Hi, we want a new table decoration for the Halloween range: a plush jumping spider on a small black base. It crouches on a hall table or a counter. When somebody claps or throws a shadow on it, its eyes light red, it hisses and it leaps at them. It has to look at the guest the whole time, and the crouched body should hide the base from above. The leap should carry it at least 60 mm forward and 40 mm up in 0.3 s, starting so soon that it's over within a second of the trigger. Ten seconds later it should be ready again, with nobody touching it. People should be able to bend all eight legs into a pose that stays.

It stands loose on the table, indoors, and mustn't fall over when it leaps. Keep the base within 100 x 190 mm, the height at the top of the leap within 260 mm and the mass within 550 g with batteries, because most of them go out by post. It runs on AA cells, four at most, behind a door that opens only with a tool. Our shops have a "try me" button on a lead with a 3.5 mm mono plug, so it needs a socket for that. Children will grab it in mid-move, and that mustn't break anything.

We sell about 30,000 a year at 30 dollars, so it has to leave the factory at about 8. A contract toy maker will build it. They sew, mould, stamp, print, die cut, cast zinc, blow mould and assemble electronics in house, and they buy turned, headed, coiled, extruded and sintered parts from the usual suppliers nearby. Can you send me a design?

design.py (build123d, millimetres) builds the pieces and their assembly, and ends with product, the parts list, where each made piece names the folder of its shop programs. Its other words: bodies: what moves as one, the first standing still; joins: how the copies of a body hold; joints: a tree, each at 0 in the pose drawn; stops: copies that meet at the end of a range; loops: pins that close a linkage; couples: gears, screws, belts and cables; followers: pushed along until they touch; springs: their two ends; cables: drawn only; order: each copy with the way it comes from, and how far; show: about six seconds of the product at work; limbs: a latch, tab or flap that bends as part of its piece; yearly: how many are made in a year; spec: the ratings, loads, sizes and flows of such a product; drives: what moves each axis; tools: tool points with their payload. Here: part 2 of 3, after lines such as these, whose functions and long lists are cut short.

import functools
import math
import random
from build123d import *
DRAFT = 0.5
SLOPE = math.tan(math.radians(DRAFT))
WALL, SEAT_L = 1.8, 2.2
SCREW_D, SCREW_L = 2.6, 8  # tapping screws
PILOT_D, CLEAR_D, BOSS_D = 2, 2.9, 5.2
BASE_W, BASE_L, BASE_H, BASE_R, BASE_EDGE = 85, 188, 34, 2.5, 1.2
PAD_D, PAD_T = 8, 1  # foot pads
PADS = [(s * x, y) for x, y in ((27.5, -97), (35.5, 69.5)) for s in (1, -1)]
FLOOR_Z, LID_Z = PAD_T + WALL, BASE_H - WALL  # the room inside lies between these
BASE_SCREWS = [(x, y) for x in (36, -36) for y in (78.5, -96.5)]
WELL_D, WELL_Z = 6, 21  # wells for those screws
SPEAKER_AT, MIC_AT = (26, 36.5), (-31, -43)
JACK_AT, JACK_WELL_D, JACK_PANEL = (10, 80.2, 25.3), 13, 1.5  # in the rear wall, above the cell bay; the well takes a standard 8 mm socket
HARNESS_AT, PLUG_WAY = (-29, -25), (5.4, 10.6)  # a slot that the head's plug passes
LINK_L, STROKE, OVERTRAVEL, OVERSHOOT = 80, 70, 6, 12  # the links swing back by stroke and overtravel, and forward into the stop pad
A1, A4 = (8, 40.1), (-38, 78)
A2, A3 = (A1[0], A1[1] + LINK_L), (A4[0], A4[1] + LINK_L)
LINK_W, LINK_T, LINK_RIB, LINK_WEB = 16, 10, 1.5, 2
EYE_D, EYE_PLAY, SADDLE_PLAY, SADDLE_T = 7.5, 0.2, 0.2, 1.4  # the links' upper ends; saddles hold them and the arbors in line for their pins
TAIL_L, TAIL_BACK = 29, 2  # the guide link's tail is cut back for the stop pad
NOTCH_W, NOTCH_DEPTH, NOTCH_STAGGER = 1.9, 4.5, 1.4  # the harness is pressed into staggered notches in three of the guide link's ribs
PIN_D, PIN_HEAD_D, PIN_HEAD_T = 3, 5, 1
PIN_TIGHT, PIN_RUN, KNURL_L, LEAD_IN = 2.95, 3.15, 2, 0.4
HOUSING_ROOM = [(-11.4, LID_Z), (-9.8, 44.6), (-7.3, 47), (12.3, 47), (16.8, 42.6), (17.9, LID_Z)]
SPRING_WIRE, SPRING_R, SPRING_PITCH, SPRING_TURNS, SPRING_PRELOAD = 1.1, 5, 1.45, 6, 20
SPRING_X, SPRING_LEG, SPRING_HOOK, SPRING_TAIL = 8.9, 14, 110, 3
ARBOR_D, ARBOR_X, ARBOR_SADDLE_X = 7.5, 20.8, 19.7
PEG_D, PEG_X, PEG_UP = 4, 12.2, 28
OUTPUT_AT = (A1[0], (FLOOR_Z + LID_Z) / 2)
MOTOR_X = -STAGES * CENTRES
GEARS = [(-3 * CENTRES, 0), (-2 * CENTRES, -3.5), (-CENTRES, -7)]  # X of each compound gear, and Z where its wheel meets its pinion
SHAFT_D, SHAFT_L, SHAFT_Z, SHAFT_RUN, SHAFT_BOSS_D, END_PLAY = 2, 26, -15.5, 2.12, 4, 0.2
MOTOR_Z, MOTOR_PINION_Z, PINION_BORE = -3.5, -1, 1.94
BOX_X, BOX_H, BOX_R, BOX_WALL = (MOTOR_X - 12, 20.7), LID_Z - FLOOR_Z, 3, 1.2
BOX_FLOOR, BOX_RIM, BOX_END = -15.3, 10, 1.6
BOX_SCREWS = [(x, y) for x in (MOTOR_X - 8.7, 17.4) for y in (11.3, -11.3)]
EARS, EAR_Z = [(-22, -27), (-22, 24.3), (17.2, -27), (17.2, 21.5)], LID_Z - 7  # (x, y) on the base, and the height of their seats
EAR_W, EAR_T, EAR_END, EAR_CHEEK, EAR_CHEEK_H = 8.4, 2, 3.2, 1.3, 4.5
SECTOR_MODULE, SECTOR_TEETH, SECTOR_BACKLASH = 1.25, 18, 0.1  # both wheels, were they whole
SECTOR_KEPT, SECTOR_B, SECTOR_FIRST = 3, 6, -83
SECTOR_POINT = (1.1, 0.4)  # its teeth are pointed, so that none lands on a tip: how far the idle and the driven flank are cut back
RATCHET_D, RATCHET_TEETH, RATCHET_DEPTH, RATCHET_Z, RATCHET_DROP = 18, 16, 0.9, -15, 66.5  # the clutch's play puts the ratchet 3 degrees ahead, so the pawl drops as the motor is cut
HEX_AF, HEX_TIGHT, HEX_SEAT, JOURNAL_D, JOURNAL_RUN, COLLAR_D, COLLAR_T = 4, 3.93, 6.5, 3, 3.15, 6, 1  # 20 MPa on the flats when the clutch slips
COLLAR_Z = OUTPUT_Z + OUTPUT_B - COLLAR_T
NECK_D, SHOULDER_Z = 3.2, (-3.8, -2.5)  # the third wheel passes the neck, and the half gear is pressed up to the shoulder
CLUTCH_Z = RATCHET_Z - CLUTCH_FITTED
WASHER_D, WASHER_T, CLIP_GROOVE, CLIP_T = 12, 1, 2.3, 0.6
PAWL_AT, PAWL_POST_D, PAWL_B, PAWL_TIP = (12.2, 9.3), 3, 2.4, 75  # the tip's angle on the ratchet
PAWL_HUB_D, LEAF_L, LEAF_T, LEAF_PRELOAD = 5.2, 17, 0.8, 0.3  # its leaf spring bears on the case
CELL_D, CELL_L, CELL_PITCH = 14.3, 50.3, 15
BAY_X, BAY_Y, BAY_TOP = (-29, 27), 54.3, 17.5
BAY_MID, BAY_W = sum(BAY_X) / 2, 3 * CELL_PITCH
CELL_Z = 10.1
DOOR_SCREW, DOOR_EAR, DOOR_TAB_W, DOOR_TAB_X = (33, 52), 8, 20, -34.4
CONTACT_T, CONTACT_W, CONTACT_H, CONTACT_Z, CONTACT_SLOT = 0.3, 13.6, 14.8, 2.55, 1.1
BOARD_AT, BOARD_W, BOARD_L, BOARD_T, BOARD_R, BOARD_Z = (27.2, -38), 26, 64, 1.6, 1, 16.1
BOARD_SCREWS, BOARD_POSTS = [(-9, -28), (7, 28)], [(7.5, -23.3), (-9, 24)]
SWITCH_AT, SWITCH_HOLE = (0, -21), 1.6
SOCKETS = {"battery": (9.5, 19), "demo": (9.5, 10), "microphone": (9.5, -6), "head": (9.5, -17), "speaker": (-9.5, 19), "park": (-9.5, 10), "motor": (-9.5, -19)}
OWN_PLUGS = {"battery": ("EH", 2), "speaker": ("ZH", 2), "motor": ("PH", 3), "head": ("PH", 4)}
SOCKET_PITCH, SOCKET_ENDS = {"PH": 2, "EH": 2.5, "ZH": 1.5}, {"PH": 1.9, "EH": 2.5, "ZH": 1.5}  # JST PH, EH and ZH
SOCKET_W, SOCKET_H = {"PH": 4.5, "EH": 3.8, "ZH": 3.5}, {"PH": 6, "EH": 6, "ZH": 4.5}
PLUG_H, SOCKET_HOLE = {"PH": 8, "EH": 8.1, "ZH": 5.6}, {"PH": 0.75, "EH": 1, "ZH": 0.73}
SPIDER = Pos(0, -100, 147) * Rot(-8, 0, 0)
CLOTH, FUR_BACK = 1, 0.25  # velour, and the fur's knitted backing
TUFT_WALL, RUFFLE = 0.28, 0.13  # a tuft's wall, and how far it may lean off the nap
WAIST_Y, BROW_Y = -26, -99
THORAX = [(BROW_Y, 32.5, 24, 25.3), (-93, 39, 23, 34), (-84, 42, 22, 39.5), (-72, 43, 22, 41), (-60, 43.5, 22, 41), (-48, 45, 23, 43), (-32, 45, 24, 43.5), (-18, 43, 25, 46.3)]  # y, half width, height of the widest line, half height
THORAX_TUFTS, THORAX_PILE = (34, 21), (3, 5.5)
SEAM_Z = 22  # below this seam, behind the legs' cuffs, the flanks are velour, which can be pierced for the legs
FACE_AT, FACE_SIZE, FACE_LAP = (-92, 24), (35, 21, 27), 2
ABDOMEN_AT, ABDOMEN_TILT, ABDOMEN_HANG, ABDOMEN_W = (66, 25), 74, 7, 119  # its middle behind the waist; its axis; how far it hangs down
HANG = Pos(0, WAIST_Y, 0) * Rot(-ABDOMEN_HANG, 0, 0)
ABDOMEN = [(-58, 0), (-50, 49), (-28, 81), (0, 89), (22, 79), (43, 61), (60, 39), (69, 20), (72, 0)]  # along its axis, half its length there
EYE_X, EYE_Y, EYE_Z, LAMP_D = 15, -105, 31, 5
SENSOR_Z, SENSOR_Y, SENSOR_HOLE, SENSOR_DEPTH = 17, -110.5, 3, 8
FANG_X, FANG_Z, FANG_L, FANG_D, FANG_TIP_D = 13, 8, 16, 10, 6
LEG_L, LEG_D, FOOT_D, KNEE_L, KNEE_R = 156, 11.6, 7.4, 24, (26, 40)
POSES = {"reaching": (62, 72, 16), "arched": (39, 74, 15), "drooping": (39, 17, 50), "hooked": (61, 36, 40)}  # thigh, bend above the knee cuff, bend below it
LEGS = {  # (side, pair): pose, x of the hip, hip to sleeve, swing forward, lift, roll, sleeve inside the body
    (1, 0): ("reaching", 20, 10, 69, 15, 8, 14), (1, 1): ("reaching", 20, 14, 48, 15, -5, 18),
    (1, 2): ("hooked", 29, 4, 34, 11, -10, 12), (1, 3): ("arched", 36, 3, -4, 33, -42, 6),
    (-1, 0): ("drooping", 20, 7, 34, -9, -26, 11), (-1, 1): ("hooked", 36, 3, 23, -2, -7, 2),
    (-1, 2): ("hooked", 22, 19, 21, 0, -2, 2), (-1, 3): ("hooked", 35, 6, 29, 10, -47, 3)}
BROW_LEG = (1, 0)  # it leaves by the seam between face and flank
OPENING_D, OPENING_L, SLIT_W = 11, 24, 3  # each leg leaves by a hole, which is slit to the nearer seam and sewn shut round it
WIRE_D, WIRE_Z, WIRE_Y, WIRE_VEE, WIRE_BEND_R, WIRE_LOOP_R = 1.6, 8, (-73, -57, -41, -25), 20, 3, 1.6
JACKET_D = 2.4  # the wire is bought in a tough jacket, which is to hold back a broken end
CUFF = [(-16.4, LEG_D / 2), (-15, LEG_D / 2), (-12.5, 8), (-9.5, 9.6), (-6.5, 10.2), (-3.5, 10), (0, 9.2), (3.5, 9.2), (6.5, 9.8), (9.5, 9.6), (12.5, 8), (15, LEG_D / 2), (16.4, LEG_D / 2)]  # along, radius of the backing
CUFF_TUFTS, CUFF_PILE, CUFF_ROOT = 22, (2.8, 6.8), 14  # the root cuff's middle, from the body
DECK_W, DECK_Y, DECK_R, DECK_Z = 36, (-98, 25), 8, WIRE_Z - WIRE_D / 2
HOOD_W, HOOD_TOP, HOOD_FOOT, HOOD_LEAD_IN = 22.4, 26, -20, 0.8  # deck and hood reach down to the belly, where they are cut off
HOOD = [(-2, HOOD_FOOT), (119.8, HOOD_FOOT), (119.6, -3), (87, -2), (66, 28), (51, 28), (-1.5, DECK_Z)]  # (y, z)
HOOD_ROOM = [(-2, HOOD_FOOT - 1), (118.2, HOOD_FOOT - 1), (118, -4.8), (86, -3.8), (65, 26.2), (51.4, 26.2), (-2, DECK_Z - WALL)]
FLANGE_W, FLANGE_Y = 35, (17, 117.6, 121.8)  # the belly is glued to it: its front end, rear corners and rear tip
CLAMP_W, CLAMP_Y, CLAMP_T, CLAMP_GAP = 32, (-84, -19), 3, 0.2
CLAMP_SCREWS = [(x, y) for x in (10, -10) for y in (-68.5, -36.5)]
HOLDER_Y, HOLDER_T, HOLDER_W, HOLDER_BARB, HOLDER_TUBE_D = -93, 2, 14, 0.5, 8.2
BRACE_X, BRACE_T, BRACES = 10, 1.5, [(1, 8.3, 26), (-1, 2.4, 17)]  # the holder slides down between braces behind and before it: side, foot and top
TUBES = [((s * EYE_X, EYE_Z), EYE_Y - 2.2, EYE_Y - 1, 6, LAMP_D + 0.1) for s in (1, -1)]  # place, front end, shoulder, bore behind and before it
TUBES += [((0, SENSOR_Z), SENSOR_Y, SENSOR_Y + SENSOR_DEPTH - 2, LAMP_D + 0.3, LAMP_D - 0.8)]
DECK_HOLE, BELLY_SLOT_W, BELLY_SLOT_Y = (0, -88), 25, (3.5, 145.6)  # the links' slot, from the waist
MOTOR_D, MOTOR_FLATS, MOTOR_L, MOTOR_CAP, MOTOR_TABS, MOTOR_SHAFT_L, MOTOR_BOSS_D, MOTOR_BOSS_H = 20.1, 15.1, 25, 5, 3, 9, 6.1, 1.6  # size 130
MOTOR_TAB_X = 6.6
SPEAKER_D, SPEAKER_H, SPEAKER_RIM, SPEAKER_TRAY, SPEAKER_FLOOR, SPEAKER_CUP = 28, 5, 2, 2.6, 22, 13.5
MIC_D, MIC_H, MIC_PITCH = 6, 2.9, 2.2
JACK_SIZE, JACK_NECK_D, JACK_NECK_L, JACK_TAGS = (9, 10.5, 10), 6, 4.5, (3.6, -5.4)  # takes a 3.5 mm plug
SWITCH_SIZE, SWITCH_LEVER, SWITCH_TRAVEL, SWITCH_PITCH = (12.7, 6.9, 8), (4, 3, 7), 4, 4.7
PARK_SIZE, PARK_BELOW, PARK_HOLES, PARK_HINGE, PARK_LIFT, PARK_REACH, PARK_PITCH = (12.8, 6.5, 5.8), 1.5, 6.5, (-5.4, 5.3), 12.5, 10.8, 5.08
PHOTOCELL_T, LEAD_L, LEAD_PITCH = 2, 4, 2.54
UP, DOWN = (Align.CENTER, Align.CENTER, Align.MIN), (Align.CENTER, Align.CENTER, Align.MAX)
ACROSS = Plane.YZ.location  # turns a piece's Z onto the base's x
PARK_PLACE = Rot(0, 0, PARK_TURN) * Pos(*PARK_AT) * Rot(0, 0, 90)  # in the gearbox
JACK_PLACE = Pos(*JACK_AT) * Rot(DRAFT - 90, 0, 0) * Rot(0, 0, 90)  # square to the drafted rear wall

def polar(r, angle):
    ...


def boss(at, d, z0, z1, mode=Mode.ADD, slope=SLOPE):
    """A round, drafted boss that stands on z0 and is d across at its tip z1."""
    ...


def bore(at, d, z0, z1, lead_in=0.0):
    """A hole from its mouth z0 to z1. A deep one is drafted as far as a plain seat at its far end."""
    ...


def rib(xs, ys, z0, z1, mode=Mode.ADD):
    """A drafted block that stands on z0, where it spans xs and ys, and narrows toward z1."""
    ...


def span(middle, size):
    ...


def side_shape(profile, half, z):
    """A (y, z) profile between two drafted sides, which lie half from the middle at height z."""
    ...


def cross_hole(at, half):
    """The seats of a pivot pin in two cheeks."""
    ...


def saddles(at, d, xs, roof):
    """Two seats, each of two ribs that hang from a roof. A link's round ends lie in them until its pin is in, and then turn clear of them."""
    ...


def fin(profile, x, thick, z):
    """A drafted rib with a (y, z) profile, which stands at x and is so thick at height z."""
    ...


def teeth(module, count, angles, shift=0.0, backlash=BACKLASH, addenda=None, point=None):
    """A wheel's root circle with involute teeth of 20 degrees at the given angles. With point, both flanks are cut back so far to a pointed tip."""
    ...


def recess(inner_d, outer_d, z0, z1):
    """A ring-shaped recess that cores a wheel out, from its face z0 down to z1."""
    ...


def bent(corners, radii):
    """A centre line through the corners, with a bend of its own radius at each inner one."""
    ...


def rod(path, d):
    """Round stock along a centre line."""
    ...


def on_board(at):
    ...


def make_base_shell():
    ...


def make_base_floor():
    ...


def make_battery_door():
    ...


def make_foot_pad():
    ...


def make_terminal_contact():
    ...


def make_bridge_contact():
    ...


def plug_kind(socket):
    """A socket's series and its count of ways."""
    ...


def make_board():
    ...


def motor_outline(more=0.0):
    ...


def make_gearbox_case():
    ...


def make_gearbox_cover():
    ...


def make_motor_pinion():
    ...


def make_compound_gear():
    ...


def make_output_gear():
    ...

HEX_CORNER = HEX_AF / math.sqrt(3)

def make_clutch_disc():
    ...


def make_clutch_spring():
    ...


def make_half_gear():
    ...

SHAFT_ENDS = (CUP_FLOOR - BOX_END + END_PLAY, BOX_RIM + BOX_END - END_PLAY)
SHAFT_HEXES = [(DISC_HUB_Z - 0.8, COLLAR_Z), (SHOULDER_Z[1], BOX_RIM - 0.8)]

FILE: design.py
GROOVE_Z = (CLUTCH_Z - WASHER_T - CLIP_T, CLUTCH_Z - WASHER_T + 0.05)
NECK_Z = (COLLAR_Z + COLLAR_T, SHOULDER_Z[0])


def shaft_profile():
    """The output shaft before its flats, neck and groove, as (radius, Z). Each hexagon begins with a cone."""
    (foot, top), (low, high), journal, collar = SHAFT_ENDS, SHAFT_HEXES, JOURNAL_D / 2, COLLAR_D / 2
    cone = HEX_CORNER - journal
    return [(0, foot), (journal - 0.3, foot), (journal, foot + 0.3), (journal, low[0]), (HEX_CORNER, low[0] + cone), (HEX_CORNER, low[1]), (collar, low[1]),
            (collar, high[0]), (HEX_CORNER, high[0]), (HEX_CORNER, high[1] - cone), (journal, high[1]), (journal, top - 0.3), (journal - 0.3, top), (0, top)]


def make_output_shaft():
    with BuildPart() as shaft:
        with BuildSketch(Plane.XZ):
            Polygon(*shaft_profile(), align=None)
        revolve(axis=Axis.Z)
        for z0, z1 in SHAFT_HEXES:
            with BuildSketch(Plane.XY.offset(z0)):
                Circle(COLLAR_D)
                RegularPolygon(HEX_AF / 2 + 0.005, 6, major_radius=False, mode=Mode.SUBTRACT)
            extrude(amount=z1 - z0, mode=Mode.SUBTRACT)
        recess(NECK_D, 2 * COLLAR_D, *NECK_Z)
        recess(CLIP_GROOVE, COLLAR_D, *GROOVE_Z)  # for a DIN 6799 clip
    return shaft.part


LEAF_TOP = BOX_H / 2 - BOX_WALL - SLOPE * (BOX_RIM - RATCHET_Z) - PAWL_AT[1] + LEAF_PRELOAD


def make_pawl():
    """Drawn about its post. A moulded leaf presses it on the ratchet, whichever way up the base is held."""
    with BuildPart() as pawl:
        with BuildSketch():
            x, y = polar(RATCHET_D / 2 - RATCHET_DEPTH + 0.05, PAWL_TIP)
            x, y, hub = x - PAWL_AT[0], y - PAWL_AT[1], PAWL_HUB_D / 2
            Circle(hub)
            Polygon((x, y), (x + 3, y + 0.2), (0, -1.4), (0, 0.8), (x + 0.4, y + 1.5), align=None)
            Polygon((0, hub - LEAF_T), (0, hub), (-LEAF_L, LEAF_TOP), (-LEAF_L, LEAF_TOP - LEAF_T), align=None)
            Circle(PAWL_POST_D / 2 + 0.1, mode=Mode.SUBTRACT)
        extrude(amount=PAWL_B)
    return pawl.part


# Links. Each is drawn about its lower pivot, with Y along it and Z along the pivot.


def in_spider(pivot):
    """A pivot's (y, z) in the spider's own frame."""
    point = (SPIDER.inverse() * Pos(0, *pivot)).position
    return point.Y, point.Z


def hood_half(pivot):
    """Half the width inside the carrier's hood, at a pivot."""
    return HOOD_W / 2 + SLOPE * (HOOD_TOP - in_spider(pivot)[1])


def beam(cells, pivot):
    """A ribbed beam up to the upper pivot, with its eye."""
    half, eye = LINK_W / 2, hood_half(pivot) - EYE_PLAY
    with BuildPart() as link:
        with BuildSketch():
            with Locations((0, LINK_L / 2)):
                SlotCenterToCenter(LINK_L, LINK_T, rotation=90)
        extrude(amount=half, taper=DRAFT)
        for y0, y1 in cells:
            rib(span(0, LINK_T - 2 * LINK_RIB), (y0 + LINK_RIB / 2, y1 - LINK_RIB / 2), half, LINK_WEB / 2, Mode.SUBTRACT)
        boss((0, LINK_L), EYE_D, half, eye)
        chamfer(link.faces().sort_by(Axis.Z)[-1].edges(), LEAD_IN)
        bore((0, LINK_L), PIN_RUN, eye, 0, 0.3)
        mirror(about=Plane.XY)
    return link.part


def cells(y0, y1, count):
    return [(y0 + k * (y1 - y0) / count, y0 + (k + 1) * (y1 - y0) / count) for k in range(count)]


def make_drive_link():
    step = 360 / SECTOR_TEETH
    with BuildPart() as link:
        add(beam(cells(3.5, PEG_UP - 1.5, 2) + cells(PEG_UP + 1.5, LINK_L - 3.5, 4), A2))
        with BuildPart(mode=Mode.PRIVATE) as sector:
            outline = teeth(SECTOR_MODULE, SECTOR_TEETH, [SECTOR_FIRST + k * step for k in range(SECTOR_KEPT)], backlash=SECTOR_BACKLASH, point=SECTOR_POINT)
            with BuildSketch(Plane.XY.offset(-SECTOR_B / 2)):
                add(outline)
                Polygon((0, 3), (-LINK_T / 2, 0), *[polar(2 * LINK_T, SECTOR_FIRST + k * step) for k in (-0.7, 1, SECTOR_KEPT - 0.4)], (LINK_T / 2, 3), align=None, mode=Mode.INTERSECT)
            extrude(amount=SECTOR_B, dir=(0, 0, 1))
            for side in (1, -1):
                recess(LINK_T - 1, SECTOR_MODULE * SECTOR_TEETH - 6.5, side * SECTOR_B / 2, side * 1.5)
        add(sector.part)
        for side in (1, -1):  # the springs' arbors and pegs
            boss((0, 0), ARBOR_D, side * LINK_W / 2, side * ARBOR_X)
            boss((0, PEG_UP), PEG_D, side * LINK_W / 2, side * PEG_X)
            bore((0, 0), PIN_RUN, side * ARBOR_X, 0, 0.3)
    return link.part


GUIDE_CELLS = cells(3.5, LINK_L - 3.5, 6)
NOTCHES = [(NOTCH_STAGGER * (-1) ** k, y) for k, (y, _) in enumerate(GUIDE_CELLS[2:5])]


def make_guide_link():
    half, front = LINK_W / 2, -LINK_T / 2
    with BuildPart() as link:
        add(beam(GUIDE_CELLS, A3))
        with BuildPart(mode=Mode.PRIVATE) as tail:
            with BuildSketch():
                Polygon((front, 0), (front, 2 - TAIL_L), (front + 2, -TAIL_L), (TAIL_BACK, -TAIL_L), (TAIL_BACK, -9), (-front - 1, -2), (-front - 1, 0), align=None)
            extrude(amount=half, taper=DRAFT)
            for y0, y1 in cells(1.5 - TAIL_L, -4.5, 2):
                rib((front + LINK_RIB, TAIL_BACK - LINK_RIB), (y0 + LINK_RIB / 2, y1 - LINK_RIB / 2), half, LINK_WEB / 2, Mode.SUBTRACT)
            mirror(about=Plane.XY)
        add(tail.part)
        for side in (1, -1):
            bore((0, 0), PIN_RUN, side * half, 0, 0.3)
        for x, y in NOTCHES:
            rib(span(x, NOTCH_W + 2 * SLOPE * NOTCH_DEPTH), span(y, 2 * LINK_RIB), -half, NOTCH_DEPTH - half, Mode.SUBTRACT)
    return link.part


def pivot_pin(length):
    """A headed pin, knurled under its head. The head bears on z = 0 and the shank points to +z."""
    with BuildPart() as pin:
        Cylinder(PIN_D / 2, length, align=UP)
        chamfer(pin.edges().sort_by(Axis.Z)[-1], 0.4)
        Cylinder(PIN_HEAD_D / 2, PIN_HEAD_T, align=DOWN)
        chamfer(pin.edges().sort_by(Axis.Z)[0], 0.3)
    return pin.part


PIN_LENGTHS = {"spring": 46.5, "tower": 21.6, "carrier": 28}  # each has its full diameter right through the far cheek


def make_spring_pin():
    return pivot_pin(PIN_LENGTHS["spring"])


def make_tower_pin():
    return pivot_pin(PIN_LENGTHS["tower"])


def make_carrier_pin():
    return pivot_pin(PIN_LENGTHS["carrier"])


SPRING_HOOK_R = PEG_D / 2 + SPRING_WIRE / 2 + 0.03
SPRING_SLANT = math.degrees(math.asin((SPRING_R + SPRING_HOOK_R) / PEG_UP))  # of the arm, which passes behind the peg
SPRING_RISE = math.degrees(math.asin((HOUSING_ROOM[2][1] - A1[1] - SPRING_WIRE / 2 - SPRING_R) / SPRING_LEG))  # of the leg, whose tip bears under the housing's roof
SPRING_COIL = 360 * SPRING_TURNS + 270 + SPRING_SLANT - SPRING_RISE
SPRING_ARM = PEG_UP * math.cos(math.radians(SPRING_SLANT))


def spring_line():
    """The left spring's centre line about the drive link's pivot: leg, coil in quarter turns, arm and hook."""
    high, count = SPRING_PITCH * SPRING_COIL / 360, round(SPRING_COIL / 90)
    angle = lambda k: 90 - SPRING_RISE - SPRING_COIL * k / count
    at = lambda k: Vector(*polar(SPRING_R, angle(k)), high * (k / count - 1) - SPRING_X)
    way = lambda k: Vector(*polar(1, angle(k) - 90), SPRING_PITCH / (2 * math.pi * SPRING_R) * (0 < k < count)).normalized()
    coil = [Edge.make_spline([at(k + i / 4) for i in range(5)], [way(k), way(k + 1)]) for k in range(count)]
    on_peg, hooked = at(count) + way(count) * SPRING_ARM, Vector(0, PEG_UP, -SPRING_X) + Vector(*polar(SPRING_HOOK_R, SPRING_HOOK - SPRING_SLANT))
    return Wire([Edge.make_line(at(0) - way(0) * SPRING_LEG, at(0)), *coil, Edge.make_line(at(count), on_peg),
                 Edge.make_tangent_arc(on_peg, way(count), hooked), Edge.make_line(hooked, hooked + Vector(*polar(SPRING_TAIL, SPRING_HOOK - SPRING_SLANT + 90)))])


@functools.cache
def make_left_spring():
    return rod(spring_line(), SPRING_WIRE)


def make_right_spring():
    with BuildPart() as spring:
        add(mirror(make_left_spring(), about=Plane.XY, mode=Mode.PRIVATE))
    return spring.part


# The spider's frame


def deck_outline(inset=0.0):
    with BuildSketch() as outline:
        with Locations((0, sum(DECK_Y) / 2)):
            RectangleRounded(DECK_W - 2 * inset, DECK_Y[1] - DECK_Y[0] - 2 * inset, DECK_R - inset)
    return outline.sketch


def under_belly():
    """All that lies below the chest and the belly."""
    x, y = polar(2 * BASE_L, -ABDOMEN_HANG)
    with BuildPart() as under:
        with BuildSketch(Plane.YZ):
            Polygon((-BASE_L, -BASE_L), (WAIST_Y + x, -BASE_L), (WAIST_Y + x, y), (WAIST_Y, 0), (-BASE_L, 0), align=None)
        extrude(amount=BASE_L, both=True)
    return under.part


@functools.cache
def carrier_room():
    """All that is hollow under the carrier."""
    mouth = HOOD_W / 2 + SLOPE * (HOOD_TOP - HOOD_FOOT) + HOOD_LEAD_IN
    with BuildPart() as room:
        extrude(Plane.XY.offset(HOOD_FOOT) * deck_outline(WALL), amount=DECK_Z - WALL - HOOD_FOOT, taper=DRAFT)
        add(side_shape(HOOD_ROOM, HOOD_W / 2, HOOD_TOP))
        with BuildSketch(Plane(HANG * Plane.XZ.offset(WAIST_Y - FLANGE_Y[0]).location)):  # lead-in for the links' eyes
            Polygon((-mouth, -1), (mouth, -1), (mouth, 0), (mouth - 2, 2), (2 - mouth, 2), (-mouth, 0), align=None)
        extrude(amount=FLANGE_Y[0] - FLANGE_Y[1])
    return room.part


CARRIER_PINS = [(in_spider(pivot), hood_half(pivot) + WALL) for pivot in (A2, A3)]  # pivot, and half the width there


@functools.cache
def make_carrier():
    """A deck for the legs, and a hood that keeps cloth and filling off the links. The belly is glued all round its rim, which shuts the filling in."""
    half, (front, corner, tip) = FLANGE_W / 2, FLANGE_Y
    with BuildPart() as carrier:
        with BuildSketch(Plane.XY.offset(HOOD_FOOT)):
            with BuildLine():
                Polyline((-half, corner), (-half, front), (half, front), (half, corner))
                ThreePointArc((half, corner), (0, tip), (-half, corner))
            make_face()
        extrude(amount=-HOOD_FOOT, taper=DRAFT)
        add(Pos(0, 0, WALL) * under_belly(), mode=Mode.INTERSECT)
        extrude(Plane.XY.offset(HOOD_FOOT) * deck_outline(), amount=DECK_Z - HOOD_FOOT, taper=DRAFT)
        add(side_shape(HOOD, HOOD_W / 2 + WALL, HOOD_TOP))
        add(carrier_room(), mode=Mode.SUBTRACT)
        add(under_belly(), mode=Mode.SUBTRACT)
        for (at, outside), roof in zip(CARRIER_PINS, (HOOD_ROOM[2][1] + 1, HOOD_TOP + 0.8)):
            saddles(at, EYE_D, (LINK_W / 2 + 0.8, outside - 1), roof)
            cross_hole(at, outside)
        for at in CLAMP_SCREWS:
            boss(at, BOSS_D, DECK_Z - WALL, 0)
            bore(at, PILOT_D, DECK_Z, 0, 0.3)
        for way, foot, top in BRACES:
            brace = [(HOLDER_Y + HOLDER_T / 2 * (way - 1) + way * y, z) for y, z in ((0.02, DECK_Z), (foot, DECK_Z), (1.8, top), (0.8, top), (0.18, top - 1.2))]
            for side in (1, -1):
                fin(brace, side * BRACE_X, BRACE_T, top)
        rib(span(DECK_HOLE[0], PLUG_WAY[1]), span(DECK_HOLE[1], PLUG_WAY[0]), DECK_Z, DECK_Z - WALL, Mode.SUBTRACT)
        rib(span(0, HOLDER_W + 0.2), span(HOLDER_Y - HOLDER_T / 2, HOLDER_T + 0.2), DECK_Z, DECK_Z - WALL, Mode.SUBTRACT)
        with BuildSketch(Plane.XY.offset(DECK_Z)):  # shallow grooves for the jacketed wires
            for pair in range(len(WIRE_Y)):
                Polygon(*groove_outline(pair), align=None)
        extrude(amount=-(JACKET_D - WIRE_D) / 2, mode=Mode.SUBTRACT)
    return carrier.part


def on_wire(pair, x):
    """A point of a leg wire where it crosses the deck. It lies in a shallow V, so that it can't roll."""
    return Vector(x, WIRE_Y[pair] - abs(x) * math.tan(math.radians(WIRE_VEE)), WIRE_Z)


def groove_outline(pair):
    """The outline of a jacketed wire's groove, in the deck and in the clamp."""
    line, half = [on_wire(pair, x) for x in (-CLAMP_W, 0, CLAMP_W)], JACKET_D / 2 + 0.25
    return [(p.X, p.Y - half) for p in line] + [(p.X, p.Y + half) for p in line[::-1]]


def make_leg_clamp():
    low = DECK_Z + CLAMP_GAP
    with BuildPart() as clamp:
        with BuildSketch(Plane.XY.offset(low)):
            with Locations((0, sum(CLAMP_Y) / 2)):
                RectangleRounded(CLAMP_W, CLAMP_Y[1] - CLAMP_Y[0], 2)
            with Locations(*CLAMP_SCREWS):
                Circle(CLEAR_D / 2, mode=Mode.SUBTRACT)
        extrude(amount=CLAMP_T)
        with BuildSketch(Plane.XY.offset(low)):  # grooves, shallower than the jacketed wire
            for pair in range(len(WIRE_Y)):
                Polygon(*groove_outline(pair), align=None)
        extrude(amount=(JACKET_D + WIRE_D) / 2 - CLAMP_GAP, mode=Mode.SUBTRACT)
    return clamp.part


def make_eye_holder():
    """Drawn with Y upward and Z forward, from the back of its plate. Two barbed legs snap into the deck; up to a shoulder."""
    half, under = HOLDER_W / 2, DECK_Z - WALL - 0.2
    with BuildPart() as holder:
        with BuildSketch():
            side = [(half - 1.5, 13), (half - 1.5, 2.4), (half - 0.6, 2.4), (half + HOLDER_BARB, under - 0.5), (half + HOLDER_BARB, under), (half, under),
                    (half, 13), (half + 1.2, 13), (half + 1.2, DECK_Z), (half + 4.5, DECK_Z), (EYE_X + 4.4, EYE_Z - 3), (EYE_X + 4.4, EYE_Z + 4.4)]
            Polygon(*side, *[(-x, y) for x, y in side[::-1]], align=None)
        extrude(amount=HOLDER_T)
        for at, front, shoulder, behind, before in TUBES:
            boss(at, HOLDER_TUBE_D, HOLDER_T, HOLDER_Y - front)
            boss(at, behind, 0, HOLDER_Y - shoulder, Mode.SUBTRACT)
            boss(at, behind, 0, LEAD_IN, Mode.SUBTRACT, slope=1)
            boss(at, before, HOLDER_Y - shoulder, HOLDER_Y - front, Mode.SUBTRACT)
    return holder.part




def hollow(cell, middle, base, tip):
    """Root and tip of the room inside a tuft, whose walls are all equally thick. cell is its field on the backing."""
    normals = [(base[k - 1] - tip).cross(base[k] - tip).normalized() for k in range(4)]
    room = [(tip - middle).dot(normal) - TUFT_WALL for normal in normals]
    root = [middle + (corner - middle) * min(0.94, *(room[m] / max(0.1, (corner - middle).dot(normals[m])) for m in (k, (k + 1) % 4))) for k, corner in enumerate(cell)]
    meet = lambda a, b, c: (a.cross(b) + b.cross(c) + c.cross(a)) / a.dot(b.cross(c))
    return root, tip - sum((meet(*(normals[k - m] for m in range(3))) for k in range(4)), Vector()) * TUFT_WALL / 4


def furred(grid, closed, pile, nap):
    """Fur on a backing. The backing is a grid of rings about y, closed or standing on z = 0; each cell inside its hem bears one hollow tuft.
    Returns the flat faces of its inside, its outside and its rim."""
    chance, rows, count = random.Random(len(grid)), len(grid), len(grid[0])
    reach = lambda i: i % count if closed else min(max(i, 0), count - 1)
    outer = {}
    for j, ring in enumerate(grid):
        for i, point in enumerate(ring):
            out = (ring[reach(i + 1)] - ring[reach(i - 1)]).cross(grid[max(j - 1, 0)][i] - grid[min(j + 1, rows - 1)][i])
            outer[j, i] = point + Vector(out.X, out.Y * (0 < j < rows - 1), out.Z * (closed or 0 < i < count - 1)).normalized() * FUR_BACK
    fan = lambda ring, tip: [[ring[k - 1], ring[k], tip] for k in range(4)]
    inside, outside = [], []
    for j in range(rows - 1):
        for i in range(count - (not closed)):
            keys = [(j, i), (j + 1, i), (j + 1, reach(i + 1)), (j, reach(i + 1))]
            a, b, c, d = cell = [grid[row][column] for row, column in keys]
            middle, out, base = (a + b + c + d) / 4, (c - a).cross(d - b).normalized(), [outer[key] for key in keys]
            if j in (0, rows - 2) or not closed and i in (0, count - 2):
                inside, outside = inside + fan(cell, middle), outside + fan(base, middle + out * FUR_BACK)
                continue
            way = (Vector(out.X, 0, out.Z).normalized() + Vector(0, nap(middle.Y), 0) + Vector(*(chance.uniform(-RUFFLE, RUFFLE) for _ in range(3)))).normalized()
            seams = [((grid[-(way.Y > 0)][0].Y - middle.Y) / way.Y)] + [-middle.Z / way.Z] * (not closed and way.Z < 0)  # no tuft stands past a seam
            tip = middle + way * min(chance.uniform(*pile), min(seams) - 0.5)
            root, inner_tip = hollow(cell, middle, base, tip)
            inside += [[cell[k - 1], cell[k], root[k], root[k - 1]] for k in range(4)] + fan(root, inner_tip)
            outside += fan(base, tip)
    rim = [((j, i), (j, reach(i + 1))) for j in (0, rows - 1) for i in range(count - (not closed))]
    rim += [] if closed else [((j, i), (j + 1, i)) for i in (0, count - 1) for j in range(rows - 1)]
    return inside, outside, [[grid[a[0]][a[1]], grid[b[0]][b[1]], outer[b], outer[a]] for a, b in rim]


def faceted(polygons):
    """The solid that flat polygons enclose."""
    solid = Solid(Shell([Face(Wire.make_polygon(corners)) for corners in polygons]))
    return solid if solid.volume > 0 else Solid(solid.wrapped.Reversed())


def thorax_section(y):
    """Half width, height of the widest line and half height of the fur's backing at y."""
    before, after = next((a, b) for a, b in zip(THORAX, THORAX[1:]) if y <= b[0] + 1e-6)
    return [p + (q - p) * (y - before[0]) / (after[0] - before[0]) for p, q in zip(before[1:], after[1:])]


def thorax_half(y, z, more=0.0):
    half, middle, high = thorax_section(y)
    return (half + more) * math.sqrt(1 - ((z - middle) / (high + more)) ** 2)


def thorax_form(more, sections=THORAX):
    with BuildPart() as form:
        for y, half, middle, high in sections:
            with BuildSketch(Plane.XZ.offset(-y)):
                with Locations((0, middle)):
                    Ellipse(half + more, high + more)
        loft(ruled=True)
    return form.part


def thorax_grid():
    """The fur's backing, which stands on the seam."""
    (across, along), chance, grid = THORAX_TUFTS, random.Random(1), []
    first, last = THORAX[0][0], THORAX[-1][0]
    for j, y in enumerate([first, *(first + 1.5 + (k / along) ** 1.18 * (last - first - 5) for k in range(along + 1)), last]):
        ring = []
        for i in (-0.3, *range(across + 1), across + 0.3):
            loose = 0 < i < across and 1 < j < along + 1
            here = y + loose * chance.uniform(-1, 1) * min(0.6, j / 10)
            half, middle, high = thorax_section(here)
            angle = math.acos((SEAM_Z - middle) / high) * (2 * (i + loose * (0.4 * (j % 2) - 0.2 + chance.uniform(-0.15, 0.15))) - across) / (across + 0.6)
            ring.append(Vector(half * math.sin(angle), here, (middle + high * math.cos(angle) - SEAM_Z) * (0 <= i <= across)))
        grid.append(ring[::-1])
    return grid


def cuff_grid():
    turn = lambda j, i: (i + 0.4 * (j % 2) * (1 < j < len(CUFF) - 2)) * 360 / CUFF_TUFTS
    return [[Vector(x, y, z) for x, z in (polar(r, turn(j, i)) for i in range(CUFF_TUFTS))] for j, (y, r) in enumerate(CUFF)]


def leg_place(leg):
    """Where a leg's sleeve begins, in the spider's frame."""
    (side, pair), (_, hip, start, swing, lift, roll, _) = leg, LEGS[leg]
    return Pos(on_wire(pair, side * hip)) * Rot(0, 0, -swing if side > 0 else 180 + swing) * Rot(0, -lift, 0) * Rot(roll, 0, 0) * Pos(start, 0, 0)


def leg_hole(leg):
    """The hole where a leg leaves the body: its outer and inner end, and its diameter."""
    return *((leg_place(leg) * Pos(LEGS[leg][-1] + way * OPENING_L / 2, 0, 0)).position for way in (1, -1)), OPENING_D


def leg_openings(side):
    """A flank's holes, and the slit from the nearer seam to each hole that doesn't reach one."""
    holes, slits = {leg: leg_hole(leg) for leg in LEGS if leg[0] == side}, []
    for leg, (start, end, _) in holes.items():
        _, y, z = (start + end) / 2
        if leg != BROW_LEG and z < SEAM_Z - LEG_D / 2:
            seam, middle = (Vector(side * thorax_half(y, at, CLOTH / 2), y, at) for at in (SEAM_Z * (z > SEAM_Z / 2), z))
            slits.append((seam + (seam - middle).normalized() * SLIT_W, middle, SLIT_W))
    return [*holes.values(), *slits]


def punch(start, end, d):
    return Solid.make_cylinder(d / 2, (end - start).length, Plane(start, z_dir=end - start))


def flank(side):
    with BuildPart() as cloth:
        add(thorax_form(CLOTH))
        add(thorax_form(0), mode=Mode.SUBTRACT)
        with Locations((side * BASE_W / 2, 0)):
            Box(BASE_W, 2 * BASE_L, SEAM_Z, align=UP, mode=Mode.INTERSECT)
        for opening in leg_openings(side):
            add(punch(*opening), mode=Mode.SUBTRACT)
    return cloth.part


def make_left_flank():
    return flank(-1)


def make_right_flank():
    return flank(1)


def thorax_fur():
    return furred(thorax_grid(), False, THORAX_PILE, lambda y: min(0.1, (y - BROW_Y) / 12 - 1.1))


def cuff_fur():
    return furred(cuff_grid(), True, CUFF_PILE, lambda y: 0.05 + y / 35)


def make_thorax_fur():
    with BuildPart() as fur:
        add(faceted(sum(thorax_fur(), [])), clean=False)
    return fur.part


def make_fur_cuff():
    with BuildPart() as fur:
        add(faceted(sum(cuff_fur(), [])), clean=False)
    return fur.part

def keep(y0, y1, z0=0):
    """Trims what is built so far to the belly and to two cross seams."""
    with Locations((0, y0, z0)):
        Box(2 * BASE_L, y1 - y0, BASE_L, align=(Align.CENTER, Align.MIN, Align.MIN), mode=Mode.INTERSECT)


@functools.cache
def abdomen_form(inset):
    """A pointed dome, turned about its axis and then narrowed. It is drawn from the waist, over its own belly."""
    frame = Plane((0, *ABDOMEN_AT), x_dir=(0, *polar(1, ABDOMEN_TILT)), z_dir=(-1, 0, 0))
    ends = [Vector(0, 1), Vector(0, -1)]
    outside = Edge.make_spline([Vector(*point) for point in ABDOMEN], ends)
    with BuildPart() as form:
        with BuildSketch(frame):
            with BuildLine():
                profile = Spline(*[outside @ (k / 24) + (outside % (k / 24)).cross(Vector(0, 0, inset)) for k in range(25)], tangents=ends)
                Line(profile @ 1, profile @ 0)
            make_face()
        revolve(axis=Axis(frame.origin, frame.x_dir))
        scale(by=((ABDOMEN_W / 2 - inset) / (max(r for _, r in ABDOMEN) - inset), 1, 1))
    return form.part


def make_abdomen_cover():
    with BuildPart() as cover:
        add(abdomen_form(0))
        add(abdomen_form(CLOTH), mode=Mode.SUBTRACT)
        keep(0, BASE_L)
    return cover.part


@functools.cache
def face_form(inset):
    with BuildPart() as form:
        add(Rot(0, 90, 0) * Rot(0, 0, 90) * Solid.make_sphere(1))
        scale(by=tuple(size - inset for size in FACE_SIZE))
    return Pos(0, *FACE_AT) * form.part


FACE_HOLES = [(s * EYE_X, EYE_Z, LAMP_D) for s in (1, -1)] + [(0, SENSOR_Z, SENSOR_HOLE)]


def make_face_panel():
    with BuildPart() as panel:
        add(face_form(0))
        add(face_form(CLOTH), mode=Mode.SUBTRACT)
        keep(-BASE_L, BROW_Y + FACE_LAP)
        with BuildSketch(Plane.XZ.offset(-BROW_Y)):
            for x, z, d in FACE_HOLES:
                with Locations((x, z)):
                    Circle(d / 2)
        extrude(amount=FACE_SIZE[1], mode=Mode.SUBTRACT)
        add(punch(*leg_hole(BROW_LEG)), mode=Mode.SUBTRACT)
    return panel.part


def half_width(form, y):
    return max((hit.X for hit, _ in form.find_intersection_points(Axis((0, y, 0), (1, 0, 0)))), default=0)


def mirrored(side):
    """A whole outline from its right half."""
    side = [(round(x, 1), round(y, 1)) for x, y in side]
    return side + [(-x, y) for x, y in side[::-1]]


def chest_outline():
    rim = [(half_width(face_form(0), y), y) for y in (BROW_Y - 2, BROW_Y - 1)]
    rim += [(thorax_half(y, 0, CLOTH), y) for y in (BROW_Y, BROW_Y + 2, BROW_Y + 4, *(y for y, *_ in THORAX[1:-1]))]
    return mirrored([*rim, (rim[-1][0], WAIST_Y)])


def belly_outline():
    end = max(hit.Y for hit, _ in abdomen_form(0).find_intersection_points(Axis.Y))
    rim, waist = [(half_width(abdomen_form(0), y), y) for y in (*range(0, int(end) - 3, 4), end - 2, end - 0.5)], thorax_half(WAIST_Y, 0, CLOTH)
    return mirrored([(max(x, waist) if y < ABDOMEN_AT[0] else x, y) for x, y in rim])


def belly_slot():
    return mirrored([(BELLY_SLOT_W / 2, y) for y in BELLY_SLOT_Y])


def panel(outline, *holes):
    with BuildPart() as cloth:
        with BuildSketch():
            Polygon(*outline, align=None)
            for hole in holes:
                Polygon(*hole, align=None, mode=Mode.SUBTRACT)
        extrude(amount=CLOTH, dir=(0, 0, -1))
    return cloth.part


def make_chest_panel():
    return panel(chest_outline())


def make_belly_panel():
    return panel(belly_outline(), belly_slot())


def finger(plane, d, tip_d, length):
    """A taper with a round tip, along the plane's z."""
    with BuildPart() as taper:
        with BuildSketch(Plane(plane.origin, x_dir=plane.x_dir, z_dir=-plane.y_dir)):
            with BuildLine():
                Polyline((0, length), (0, 0), (d / 2, 0), (tip_d / 2, length - tip_d / 2))
                RadiusArc((tip_d / 2, length - tip_d / 2), (0, length), -tip_d / 2)
            make_face()
        revolve(axis=Axis(plane.origin, plane.z_dir))
    return taper.part


def fang_form(inset):
    return finger(Plane.XY, FANG_D - 2 * inset, FANG_TIP_D - 2 * inset, FANG_L - inset)


def make_fang():
    with BuildPart() as fang:
        add(fang_form(0))
        add(fang_form(CLOTH), mode=Mode.SUBTRACT)
    return fang.part


def shin_length(pose):
    thigh, *bends = POSES[pose]
    return LEG_L - thigh - KNEE_L - sum(r * math.radians(bend) for r, bend in zip(KNEE_R, bends))


def leg_corners(pose):
    """Root, the two knee bends' corners and the foot of a leg that starts along x and bends toward -z."""
    thigh, above, below = POSES[pose]
    cut = [r * math.tan(math.radians(bend / 2)) for r, bend in zip(KNEE_R, (above, below))]
    corners = [Vector()]
    for length, angle in ((thigh + cut[0], 0), (cut[0] + KNEE_L + cut[1], above), (cut[1] + shin_length(pose), above + below)):
        x, z = polar(length, -angle)
        corners.append(corners[-1] + Vector(x, 0, z))
    return corners


def wire_corners(pose):
    """The wire inside a leg, from the first knee bend to the loop that blunts its end, and the radii of its bends."""
    _, above, below, foot = leg_corners(pose)
    way = (foot - below).normalized()
    end = foot - way * 9 - way.cross(Vector(0, WIRE_LOOP_R, 0))
    way = (end - below).normalized()
    aside = way.cross(Vector(0, 2 * WIRE_LOOP_R, 0))
    return [above, below, end, end + aside, end + aside - way * 6], [*KNEE_R, WIRE_LOOP_R, WIRE_LOOP_R]


@functools.cache
def leg_form(pose, inset):
    *corners, foot = leg_corners(pose)
    way, shin = (foot - corners[-1]).normalized(), shin_length(pose) - 1
    with BuildPart() as form:
        add(rod(bent([*corners, foot - way * shin], KNEE_R), LEG_D - 2 * inset))
        add(finger(Plane(foot - way * shin, x_dir=(0, 1, 0), z_dir=way), LEG_D - 2 * inset, FOOT_D - 2 * inset, shin - inset))
    return form.part


def leg_sleeve(pose):
    with BuildPart() as sleeve:
        add(leg_form(pose, 0))
        add(leg_form(pose, CLOTH), mode=Mode.SUBTRACT)
    return sleeve.part


def leg_filling(pose):
    corners, radii = wire_corners(pose)
    with BuildPart() as filling:
        add(leg_form(pose, CLOTH))
        add(rod(bent([Vector(-1, 0, 0), *corners], radii), JACKET_D), mode=Mode.SUBTRACT)
    return filling.part


def make_reaching_sleeve():
    return leg_sleeve("reaching")


def make_arched_sleeve():
    return leg_sleeve("arched")


def make_drooping_sleeve():
    return leg_sleeve("drooping")


def make_hooked_sleeve():
    return leg_sleeve("hooked")


def make_reaching_filling():
    return leg_filling("reaching")


def make_arched_filling():
    return leg_filling("arched")


def make_drooping_filling():
    return leg_filling("drooping")


def make_hooked_filling():
    return leg_filling("hooked")


def leg_place(leg):
    """Where a leg's sleeve begins, in the spider's frame."""
    (side, pair), (_, hip, start, swing, lift, roll, _) = leg, LEGS[leg]
    return Pos(on_wire(pair, side * hip)) * Rot(0, 0, -swing if side > 0 else 180 + swing) * Rot(0, -lift, 0) * Rot(roll, 0, 0) * Pos(start, 0, 0)


def cuff_places(leg):
    """A leg's two cuffs, at its root and on its knee."""
    thigh, above, *_ = POSES[LEGS[leg][0]]
    x, z = polar(KNEE_R[0], 90 - above)
    knee = Pos(thigh + x, 0, z - KNEE_R[0]) * Rot(0, above, 0) * Pos(KNEE_L / 2, 0, 0)
    return [leg_place(leg) * at * Rot(0, 0, -90) * Rot(0, 50 * leg[1] + 100 * k, 0) for k, at in enumerate((Pos(min(LEGS[leg][-1] + CUFF_ROOT, thigh - 18), 0, 0), knee))]


def wire_line(pair):
    """Corners and bend radii of the wire of one pair of legs, from foot to foot."""
    halves = []
    for side in (-1, 1):
        pose, hip, *_ = LEGS[side, pair]
        corners, radii = wire_corners(pose)
        halves.append(([on_wire(pair, side * hip), *((leg_place((side, pair)) * Pos(c)).position for c in corners)], [WIRE_BEND_R, *radii]))
    (left, left_radii), (right, right_radii) = halves
    return [*left[::-1], on_wire(pair, 0), *right], [*left_radii[::-1], WIRE_BEND_R, *right_radii]


def leg_wire(pair):
    return rod(bent(*wire_line(pair)), WIRE_D)


def make_first_leg_wire():
    return leg_wire(0)


def make_second_leg_wire():
    return leg_wire(1)


def make_third_leg_wire():
    return leg_wire(2)


def make_fourth_leg_wire():
    return leg_wire(3)


def leg_jacket(pair):
    with BuildPart() as jacket:
        add(rod(bent(*wire_line(pair)), JACKET_D))
        add(leg_wire(pair), mode=Mode.SUBTRACT)
    return jacket.part


def make_first_leg_jacket():
    return leg_jacket(0)


def make_second_leg_jacket():
    return leg_jacket(1)


def make_third_leg_jacket():
    return leg_jacket(2)


def make_fourth_leg_jacket():
    return leg_jacket(3)


def make_head_filling():
    with BuildPart() as filling:
        add(thorax_form(-0.2))
        keep(BROW_Y + FACE_LAP, 0)
        with Locations(HANG):
            Box(BASE_L, BASE_L, BASE_L, align=(Align.CENTER, Align.MIN, Align.CENTER), mode=Mode.SUBTRACT)
        with BuildSketch(Plane.XZ):  # it lies over the clamp and the legs' roots
            side = [(CLAMP_W / 2, WIRE_Z + 5), (CLAMP_W / 2 + 4, WIRE_Z + 2 * LEG_D), (BASE_W, WIRE_Z + 2 * LEG_D), (BASE_W, -1)]
            Polygon(*side, *[(-x, z) for x, z in side[::-1]], align=None)
        extrude(amount=BASE_L, both=True, mode=Mode.SUBTRACT)
        with Locations((0, HOLDER_Y, 0)):
            Box(2 * EYE_X + 10, 18, 2 * EYE_Z + 10, mode=Mode.SUBTRACT)
    return filling.part


def make_abdomen_filling():
    """It is stuffed round the carrier's deck, hood and flange."""
    deck = [(WAIST_Y - 2, -30), (DECK_Y[1] + 0.5, -30), (DECK_Y[1] + 0.5, DECK_Z + 0.5), (CLAMP_Y[1] + 0.5, DECK_Z + 0.5), (CLAMP_Y[1] + 0.5, 11), (WAIST_Y - 2, 11)]
    hood = [(y + 1.2 * (y > 60), z + 0.7) for y, z in HOOD[-5:]] + [(HOOD[-1][0], -30), (HOOD[-5][0] + 1.2, -30)]
    with BuildPart() as filling:
        add(abdomen_form(CLOTH))
        keep(0, BASE_L)
        add(HANG.inverse() * side_shape(deck, DECK_W / 2 + 0.5, DECK_Z), mode=Mode.SUBTRACT)
        with Locations((0, FLANGE_Y[0] - WAIST_Y, 0)):
            Box(FLANGE_W + 1, BASE_L, WALL + 0.3, align=(Align.CENTER, Align.MIN, Align.MIN), mode=Mode.SUBTRACT)
        add(HANG.inverse() * side_shape(hood, HOOD_W / 2 + WALL + 2, HOOD_TOP), mode=Mode.SUBTRACT)
    return filling.part


# Bought parts


def make_screw():
    with BuildPart() as screw:
        with BuildSketch(Plane.XZ):
            Polygon((0, -SCREW_L), (0.25, -SCREW_L), (SCREW_D / 2, 2 - SCREW_L), (SCREW_D / 2, 0), (2.45, 0), (2.45, 1.25), (1.65, 2.15), (0, 2.15), align=None)
        revolve(axis=Axis.Z)
        with Locations((0, 0, 2.15)):
            for size in ((2.6, 0.6), (0.6, 2.6)):
                Box(*size, 1.3, align=DOWN, mode=Mode.SUBTRACT)
    return screw.part


def make_door_screw():
    with BuildPart() as screw:
        with BuildSketch(Plane.XZ):
            Polygon((0, -6.5), (0.2, -6.5), (1.1, -5), (1.1, -1), (1.9, -0.2), (0, -0.2), align=None)
        revolve(axis=Axis.Z)
        for size in ((1.9, 0.5), (0.5, 1.9)):
            Box(*size, 1, align=DOWN, mode=Mode.SUBTRACT)
    return screw.part


def make_gear_shaft():
    with BuildPart() as shaft:
        Cylinder(SHAFT_D / 2, SHAFT_L, align=UP)
        chamfer(shaft.edges().filter_by(GeomType.CIRCLE), 0.2)
    return shaft.part


def make_washer():
    with BuildPart() as washer:
        Cylinder(WASHER_D / 2, WASHER_T, align=UP)
        Hole(1.6)
    return washer.part


def make_clip():
    with BuildPart() as clip:
        with BuildSketch():
            Circle(3)
            Circle(CLIP_GROOVE / 2, mode=Mode.SUBTRACT)
            Polygon((0, -0.95), (3.5, -1.2), (3.5, 1.2), (0, 0.95), align=None, mode=Mode.SUBTRACT)
        extrude(amount=CLIP_T)
    return clip.part


def make_cell():
    with BuildPart() as cell:
        Cylinder(CELL_D / 2, CELL_L - 1.2, align=UP)
        chamfer(cell.edges().filter_by(GeomType.CIRCLE), 0.4)
        Cylinder(2.55, CELL_L, align=UP)
    return cell.part


def make_motor():
    with BuildPart() as motor:
        extrude(motor_outline(), amount=MOTOR_CAP - MOTOR_L)
        fillet(motor.faces().sort_by(Axis.Z)[-1].edges(), 0.9)
        extrude(Plane.XY.offset(MOTOR_CAP - MOTOR_L) * motor_outline(-0.5), amount=-MOTOR_CAP)
        Cylinder(MOTOR_BOSS_D / 2, MOTOR_BOSS_H, align=UP)
        bore((0, 0), SHAFT_D + 0.04, MOTOR_BOSS_H, -2.6)
        with Locations((0, 0, -MOTOR_L)):
            Cylinder(MOTOR_BOSS_D / 2, MOTOR_TABS / 2, align=DOWN)
            with GridLocations(2 * MOTOR_TAB_X, 0, 2, 1):
                Box(0.4, 2, MOTOR_TABS, align=DOWN)
    return motor.part


def make_motor_shaft():
    with BuildPart() as shaft:
        with Locations((0, 0, -2.5)):
            Cylinder(SHAFT_D / 2, MOTOR_SHAFT_L + 2.5, align=UP)
        chamfer(shaft.edges().group_by(Axis.Z)[-1], 0.2)
    return shaft.part


SPEAKER_PADS = [(x, -(SPEAKER_FLOOR + SPEAKER_CUP) / 4, -SPEAKER_TRAY - 1.3) for x in (-1.35, 1.35)]


def make_speaker():
    rim, floor = SPEAKER_D / 2, SPEAKER_FLOOR / 2
    with BuildPart() as speaker:
        with BuildSketch(Plane.XZ):  # dome, cone and gasket in front; basket and magnet behind
            Polygon((0, -0.7), (3, -1.1), (4.9, -1.8), (rim - SPEAKER_RIM, -0.4), (rim - SPEAKER_RIM, 0), (rim, 0), (rim, -1.1), (floor + 0.7, -1.1), (floor + 0.4, -SPEAKER_TRAY - 0.5),
                    (SPEAKER_CUP / 2, -SPEAKER_TRAY - 0.5), (SPEAKER_CUP / 2, -SPEAKER_H), (0, -SPEAKER_H), align=None)
        revolve(axis=Axis.Z)
        with Locations(*SPEAKER_PADS):
            Cylinder(1.05, 1, align=UP)
    return speaker.part


def make_microphone():
    with BuildPart() as microphone:
        Cylinder(MIC_D / 2, MIC_H, align=UP)
        fillet(microphone.edges().filter_by(GeomType.CIRCLE), 0.2)
        with GridLocations(MIC_PITCH, 0, 2, 1):
            Cylinder(0.65, 0.2, align=DOWN)
    return microphone.part


def make_jack():
    with BuildPart() as jack:
        with Locations((0, -0.75)):
            Box(*JACK_SIZE, align=DOWN)
        chamfer(jack.edges().filter_by(Axis.Z), 0.5)
        Cylinder(JACK_NECK_D / 2, JACK_NECK_L, align=UP)
        with Locations((0, 0, JACK_NECK_L)):
            Hole(1.8, 14)
        with Locations(*[(0, y, -JACK_SIZE[2]) for y in JACK_TAGS]):
            Box(1.2, 0.3, 3.5, align=DOWN)
    return jack.part


def make_jack_nut():
    with BuildPart() as nut:
        with BuildSketch():
            RegularPolygon(4, 6, major_radius=False)
            Circle(JACK_NECK_D / 2, mode=Mode.SUBTRACT)
        extrude(amount=1.8)
    return nut.part


def make_power_switch():
    with BuildPart() as switch:
        Box(*SWITCH_SIZE, align=UP)
        with Locations((0, 0, SWITCH_SIZE[2])):
            Box(SWITCH_LEVER[0] + SWITCH_TRAVEL, SWITCH_LEVER[1] + 0.2, 1, align=DOWN, mode=Mode.SUBTRACT)
        with GridLocations(SWITCH_PITCH, 0, 3, 1):
            Box(1.2, 0.4, 3.2, align=DOWN)
    return switch.part


def make_power_lever():
    with BuildPart() as lever:
        with Locations((-SWITCH_TRAVEL / 2, 0, SWITCH_SIZE[2] - 0.95)):
            Box(*SWITCH_LEVER[:2], SWITCH_LEVER[2] + 0.95, align=UP)
    return lever.part


def make_park_switch():
    length, high, thick = PARK_SIZE
    with BuildPart() as switch:
        with Locations((0, high / 2 - PARK_BELOW)):
            Box(*PARK_SIZE, align=UP)
        chamfer(switch.edges().filter_by(Axis.Z), 0.4)
        with GridLocations(PARK_HOLES, 0, 2, 1):
            Cylinder(1, thick, align=UP, mode=Mode.SUBTRACT)
        with Locations((-1.5, high - PARK_BELOW - 1.4, thick / 2)):
            Box(2.5, 2.8, 1.7, mode=Mode.SUBTRACT)  # the plunger's guide
        with Locations((*PARK_HINGE, thick / 2)):
            Cylinder(0.65, 3.4, mode=Mode.SUBTRACT)
        with Locations((0, -PARK_BELOW - 1.75, thick / 2)), GridLocations(PARK_PITCH, 0, 3, 1):
            Box(0.5, 3.5, 1.2)
    return switch.part


def make_park_lever():
    with BuildPart() as lever:
        with Locations(Location((*PARK_HINGE, PARK_SIZE[2] / 2), (0, 0, PARK_LIFT))):
            Cylinder(0.6, 3.2)
            Box(PARK_REACH, 0.3, 3.2, align=(Align.MIN, Align.CENTER, Align.CENTER))
        with Locations(Location((-1.5, 5.05, PARK_SIZE[2] / 2), (90, 0, 0))):
            Cylinder(0.8, 2.1)  # the plunger follows the lever
    return lever.part


def make_socket(series="PH", count=2):
    wide, long, high = SOCKET_W[series], SOCKET_PITCH[series] * count + SOCKET_ENDS[series], SOCKET_H[series]
    with BuildPart() as socket:
        Box(wide, long, high, align=UP)
        with Locations((0, 0, 1.5)):
            Box(wide - 1, long - 1, high, align=UP, mode=Mode.SUBTRACT)
            Box(wide, 1.1, high, align=(Align.MIN, Align.CENTER, Align.MIN), mode=Mode.SUBTRACT)  # keyway
        with GridLocations(0, SOCKET_PITCH[series], 1, count):
            Box(0.5, 0.5, 3.4, align=DOWN)
    return socket.part


def make_plug(series="PH", count=2):
    wide, long, high = SOCKET_W[series], SOCKET_PITCH[series] * count + SOCKET_ENDS[series], PLUG_H[series]
    with BuildPart() as plug:
        with Locations((0, 0, 1.5)):
            Box(wide - 0.96, long - 0.96, high - 1.5, align=UP)
            Box(wide / 2, 1, high - 1.5, align=(Align.MIN, Align.CENTER, Align.MIN))  # key
        with Locations((0, 0, high)):
            Box(wide, long - 0.1, 1, align=DOWN)
    return plug.part


def make_battery_socket():
    return make_socket(*plug_kind("battery"))


def make_battery_plug():
    return make_plug(*plug_kind("battery"))


def make_speaker_socket():
    return make_socket(*plug_kind("speaker"))


def make_speaker_plug():
    return make_plug(*plug_kind("speaker"))


def make_motor_socket():
    return make_socket(*plug_kind("motor"))


def make_motor_plug():
    return make_plug(*plug_kind("motor"))


def make_head_socket():
    return make_socket(*plug_kind("head"))


def make_head_plug():
    return make_plug(*plug_kind("head"))


def make_eye():
    with BuildPart() as lamp:
        Cylinder(LAMP_D / 2, 8.6, align=UP)
        fillet(lamp.edges().sort_by(Axis.Z)[-1], LAMP_D / 2 - 0.05)
        Cylinder(2.9, 1, align=UP)
        with GridLocations(LEAD_PITCH, 0, 2, 1):
            Box(0.5, 0.5, LEAD_L, align=DOWN)
    return lamp.part


def make_photocell():
    with BuildPart() as cell:
        Cylinder(LAMP_D / 2 + 0.1, PHOTOCELL_T, align=UP)
        with GridLocations(LEAD_PITCH, 0, 2, 1):
            Box(0.5, 0.5, LEAD_L, align=DOWN)
    return cell.part


# Places

BOX = Pos(0, *OUTPUT_AT) * ACROSS
DRIVE, GUIDE = Pos(0, *A1) * ACROSS, Pos(0, *A4) * ACROSS
FORWARD, OVER = Rot(90, 0, 0), Rot(180, 0, 0)
MOTOR = BOX * Pos(MOTOR_X, 0, MOTOR_Z)
PARK = BOX * Pos(0, 0, BOX_RIM - PARK_SIZE[2]) * PARK_PLACE
POWER = Pos(*on_board(SWITCH_AT), BOARD_Z) * Rot(0, 0, 90) * OVER
PAIRED = [name for name in SOCKETS if name not in OWN_PLUGS]
SCREWS = ([Pos(*at, WELL_Z) * OVER for at in BASE_SCREWS] + [BOX * Pos(*at, BOX_RIM + BOX_END) for at in BOX_SCREWS]
          + [Pos(*on_board(at), BOARD_Z) * OVER for at in BOARD_SCREWS] + [SPIDER * Pos(*at, DECK_Z + CLAMP_GAP + CLAMP_T) for at in CLAMP_SCREWS]
          + [Pos(*at, EAR_Z - EAR_T) * OVER for at in EARS])
EYES = [SPIDER * Pos(side * EYE_X, EYE_Y, EYE_Z) * FORWARD for side in (1, -1)]
PHOTOCELL = SPIDER * Pos(0, SENSOR_Y + SENSOR_DEPTH, SENSOR_Z) * FORWARD


def in_bay(end, cell):
    """A contact's place on the left (0) or right (1) wall of the bay, counted in cells from the middle."""
    return Pos(BAY_X[end], BAY_Y + cell * CELL_PITCH, CONTACT_Z) * Rot(0, 0, 180 * end) * ACROSS


def socket_place(name):
    return Pos(*on_board(SOCKETS[name]), BOARD_Z) * Rot(0, 180, 0)


def pin_place(pivot, half):
    return Pos(-half, *pivot) * ACROSS


def fang_place(side):
    """A fang stands square on the face."""
    (a, b, c), x, z = FACE_SIZE, side * FANG_X, FANG_Z - FACE_AT[1]
    y = -b * math.sqrt(1 - (x / a) ** 2 - (z / c) ** 2)
    return SPIDER * Plane((x, FACE_AT[0] + y, FANG_Z), z_dir=(x / a**2, y / b**2, z / c**2)).location * Pos(0, 0, -CLOTH / 2)


def posed(pose):
    return [leg for leg in LEGS if LEGS[leg][0] == pose]


if __name__ == "__main__":
    screw, cuff, fang, eye, cell, pad = make_screw(), make_fur_cuff(), make_fang(), make_eye(), make_cell(), make_foot_pad()
    gear, shaft, pin, socket, plug = make_compound_gear(), make_gear_shaft(), make_carrier_pin(), make_socket(), make_plug()
    terminal, bridge = make_terminal_contact(), make_bridge_contact()
    reaching, arched, drooping, hooked = make_reaching_sleeve(), make_arched_sleeve(), make_drooping_sleeve(), make_hooked_sleeve()
    reaching_filling, arched_filling, drooping_filling, hooked_filling = make_reaching_filling(), make_arched_filling(), make_drooping_filling(), make_hooked_filling()
    assembly = Compound(children=[
        Location() * make_base_floor(),  # Base floor-1
        Location() * make_base_shell(),  # Base shell-1
        Location() * make_battery_door(),  # Battery door-1
        Pos(*DOOR_SCREW, PAD_T) * OVER * make_door_screw(),  # Door screw-1
        *[Pos(*at, 0) * pad for at in PADS],  # Foot pad
        *[place * screw for place in SCREWS],  # Screw
        *[in_bay(end, 2 * end - 1) * terminal for end in (0, 1)],  # Terminal contact
        *[in_bay(end, 0.5 - end) * bridge for end in (0, 1)],  # Bridge contact
        *[Pos(BAY_MID, BAY_Y + k * CELL_PITCH, CELL_Z) * Rot(0, -90 if k else 90, 0) * Pos(0, 0, -CELL_L / 2) * cell for k in (-1, 0, 1)],  # Cell
        Pos(*BOARD_AT, BOARD_Z) * make_board(),  # Board-1
        *[socket_place(name) * socket for name in PAIRED],  # Socket
        *[socket_place(name) * plug for name in PAIRED],  # Plug
        socket_place("battery") * make_battery_socket(),  # Battery socket-1
        socket_place("battery") * make_battery_plug(),  # Battery plug-1
        socket_place("speaker") * make_speaker_socket(),  # Speaker socket-1
        socket_place("speaker") * make_speaker_plug(),  # Speaker plug-1
        socket_place("motor") * make_motor_socket(),  # Motor socket-1
        socket_place("motor") * make_motor_plug(),  # Motor plug-1
        socket_place("head") * make_head_socket(),  # Head socket-1
        socket_place("head") * make_head_plug(),  # Head plug-1
        POWER * make_power_switch(),  # Power switch-1
        POWER * make_power_lever(),  # Power lever-1
        Pos(*SPEAKER_AT, LID_Z) * make_speaker(),  # Speaker-1
        Pos(*MIC_AT, LID_Z - MIC_H) * make_microphone(),  # Microphone-1
        JACK_PLACE * make_jack(),  # Jack-1
        JACK_PLACE * Pos(0, 0, JACK_PANEL) * make_jack_nut(),  # Jack nut-1
        BOX * make_gearbox_case(),  # Gearbox case-1
        BOX * make_gearbox_cover(),  # Gearbox cover-1
        MOTOR * make_motor(),  # Motor-1
        MOTOR * make_motor_shaft(),  # Motor shaft-1
        BOX * Pos(MOTOR_X, 0, MOTOR_PINION_Z) * make_motor_pinion(),  # Motor pinion-1
        *[BOX * Pos(x, 0, SHAFT_Z) * shaft for x, _ in GEARS],  # Gear shaft
        *[BOX * Pos(x, 0, z) * gear for x, z in GEARS],  # Compound gear
        BOX * make_output_shaft(),  # Output shaft-1
        BOX * make_output_gear(),  # Output gear-1
        BOX * make_clutch_disc(),  # Clutch disc-1
        BOX * Pos(0, 0, CLUTCH_Z) * make_clutch_spring(),  # Clutch spring-1
        BOX * Pos(0, 0, CLUTCH_Z - WASHER_T) * make_washer(),  # Washer-1
        BOX * Pos(0, 0, GROOVE_Z[0]) * make_clip(),  # Clip-1
        BOX * make_half_gear(),  # Half gear-1
        BOX * Pos(*PAWL_AT, RATCHET_Z) * make_pawl(),  # Pawl-1
        PARK * make_park_switch(),  # Park switch-1
        PARK * make_park_lever(),  # Park lever-1
        DRIVE * make_drive_link(),  # Drive link-1
        DRIVE * make_left_spring(),  # Left spring-1
        DRIVE * make_right_spring(),  # Right spring-1
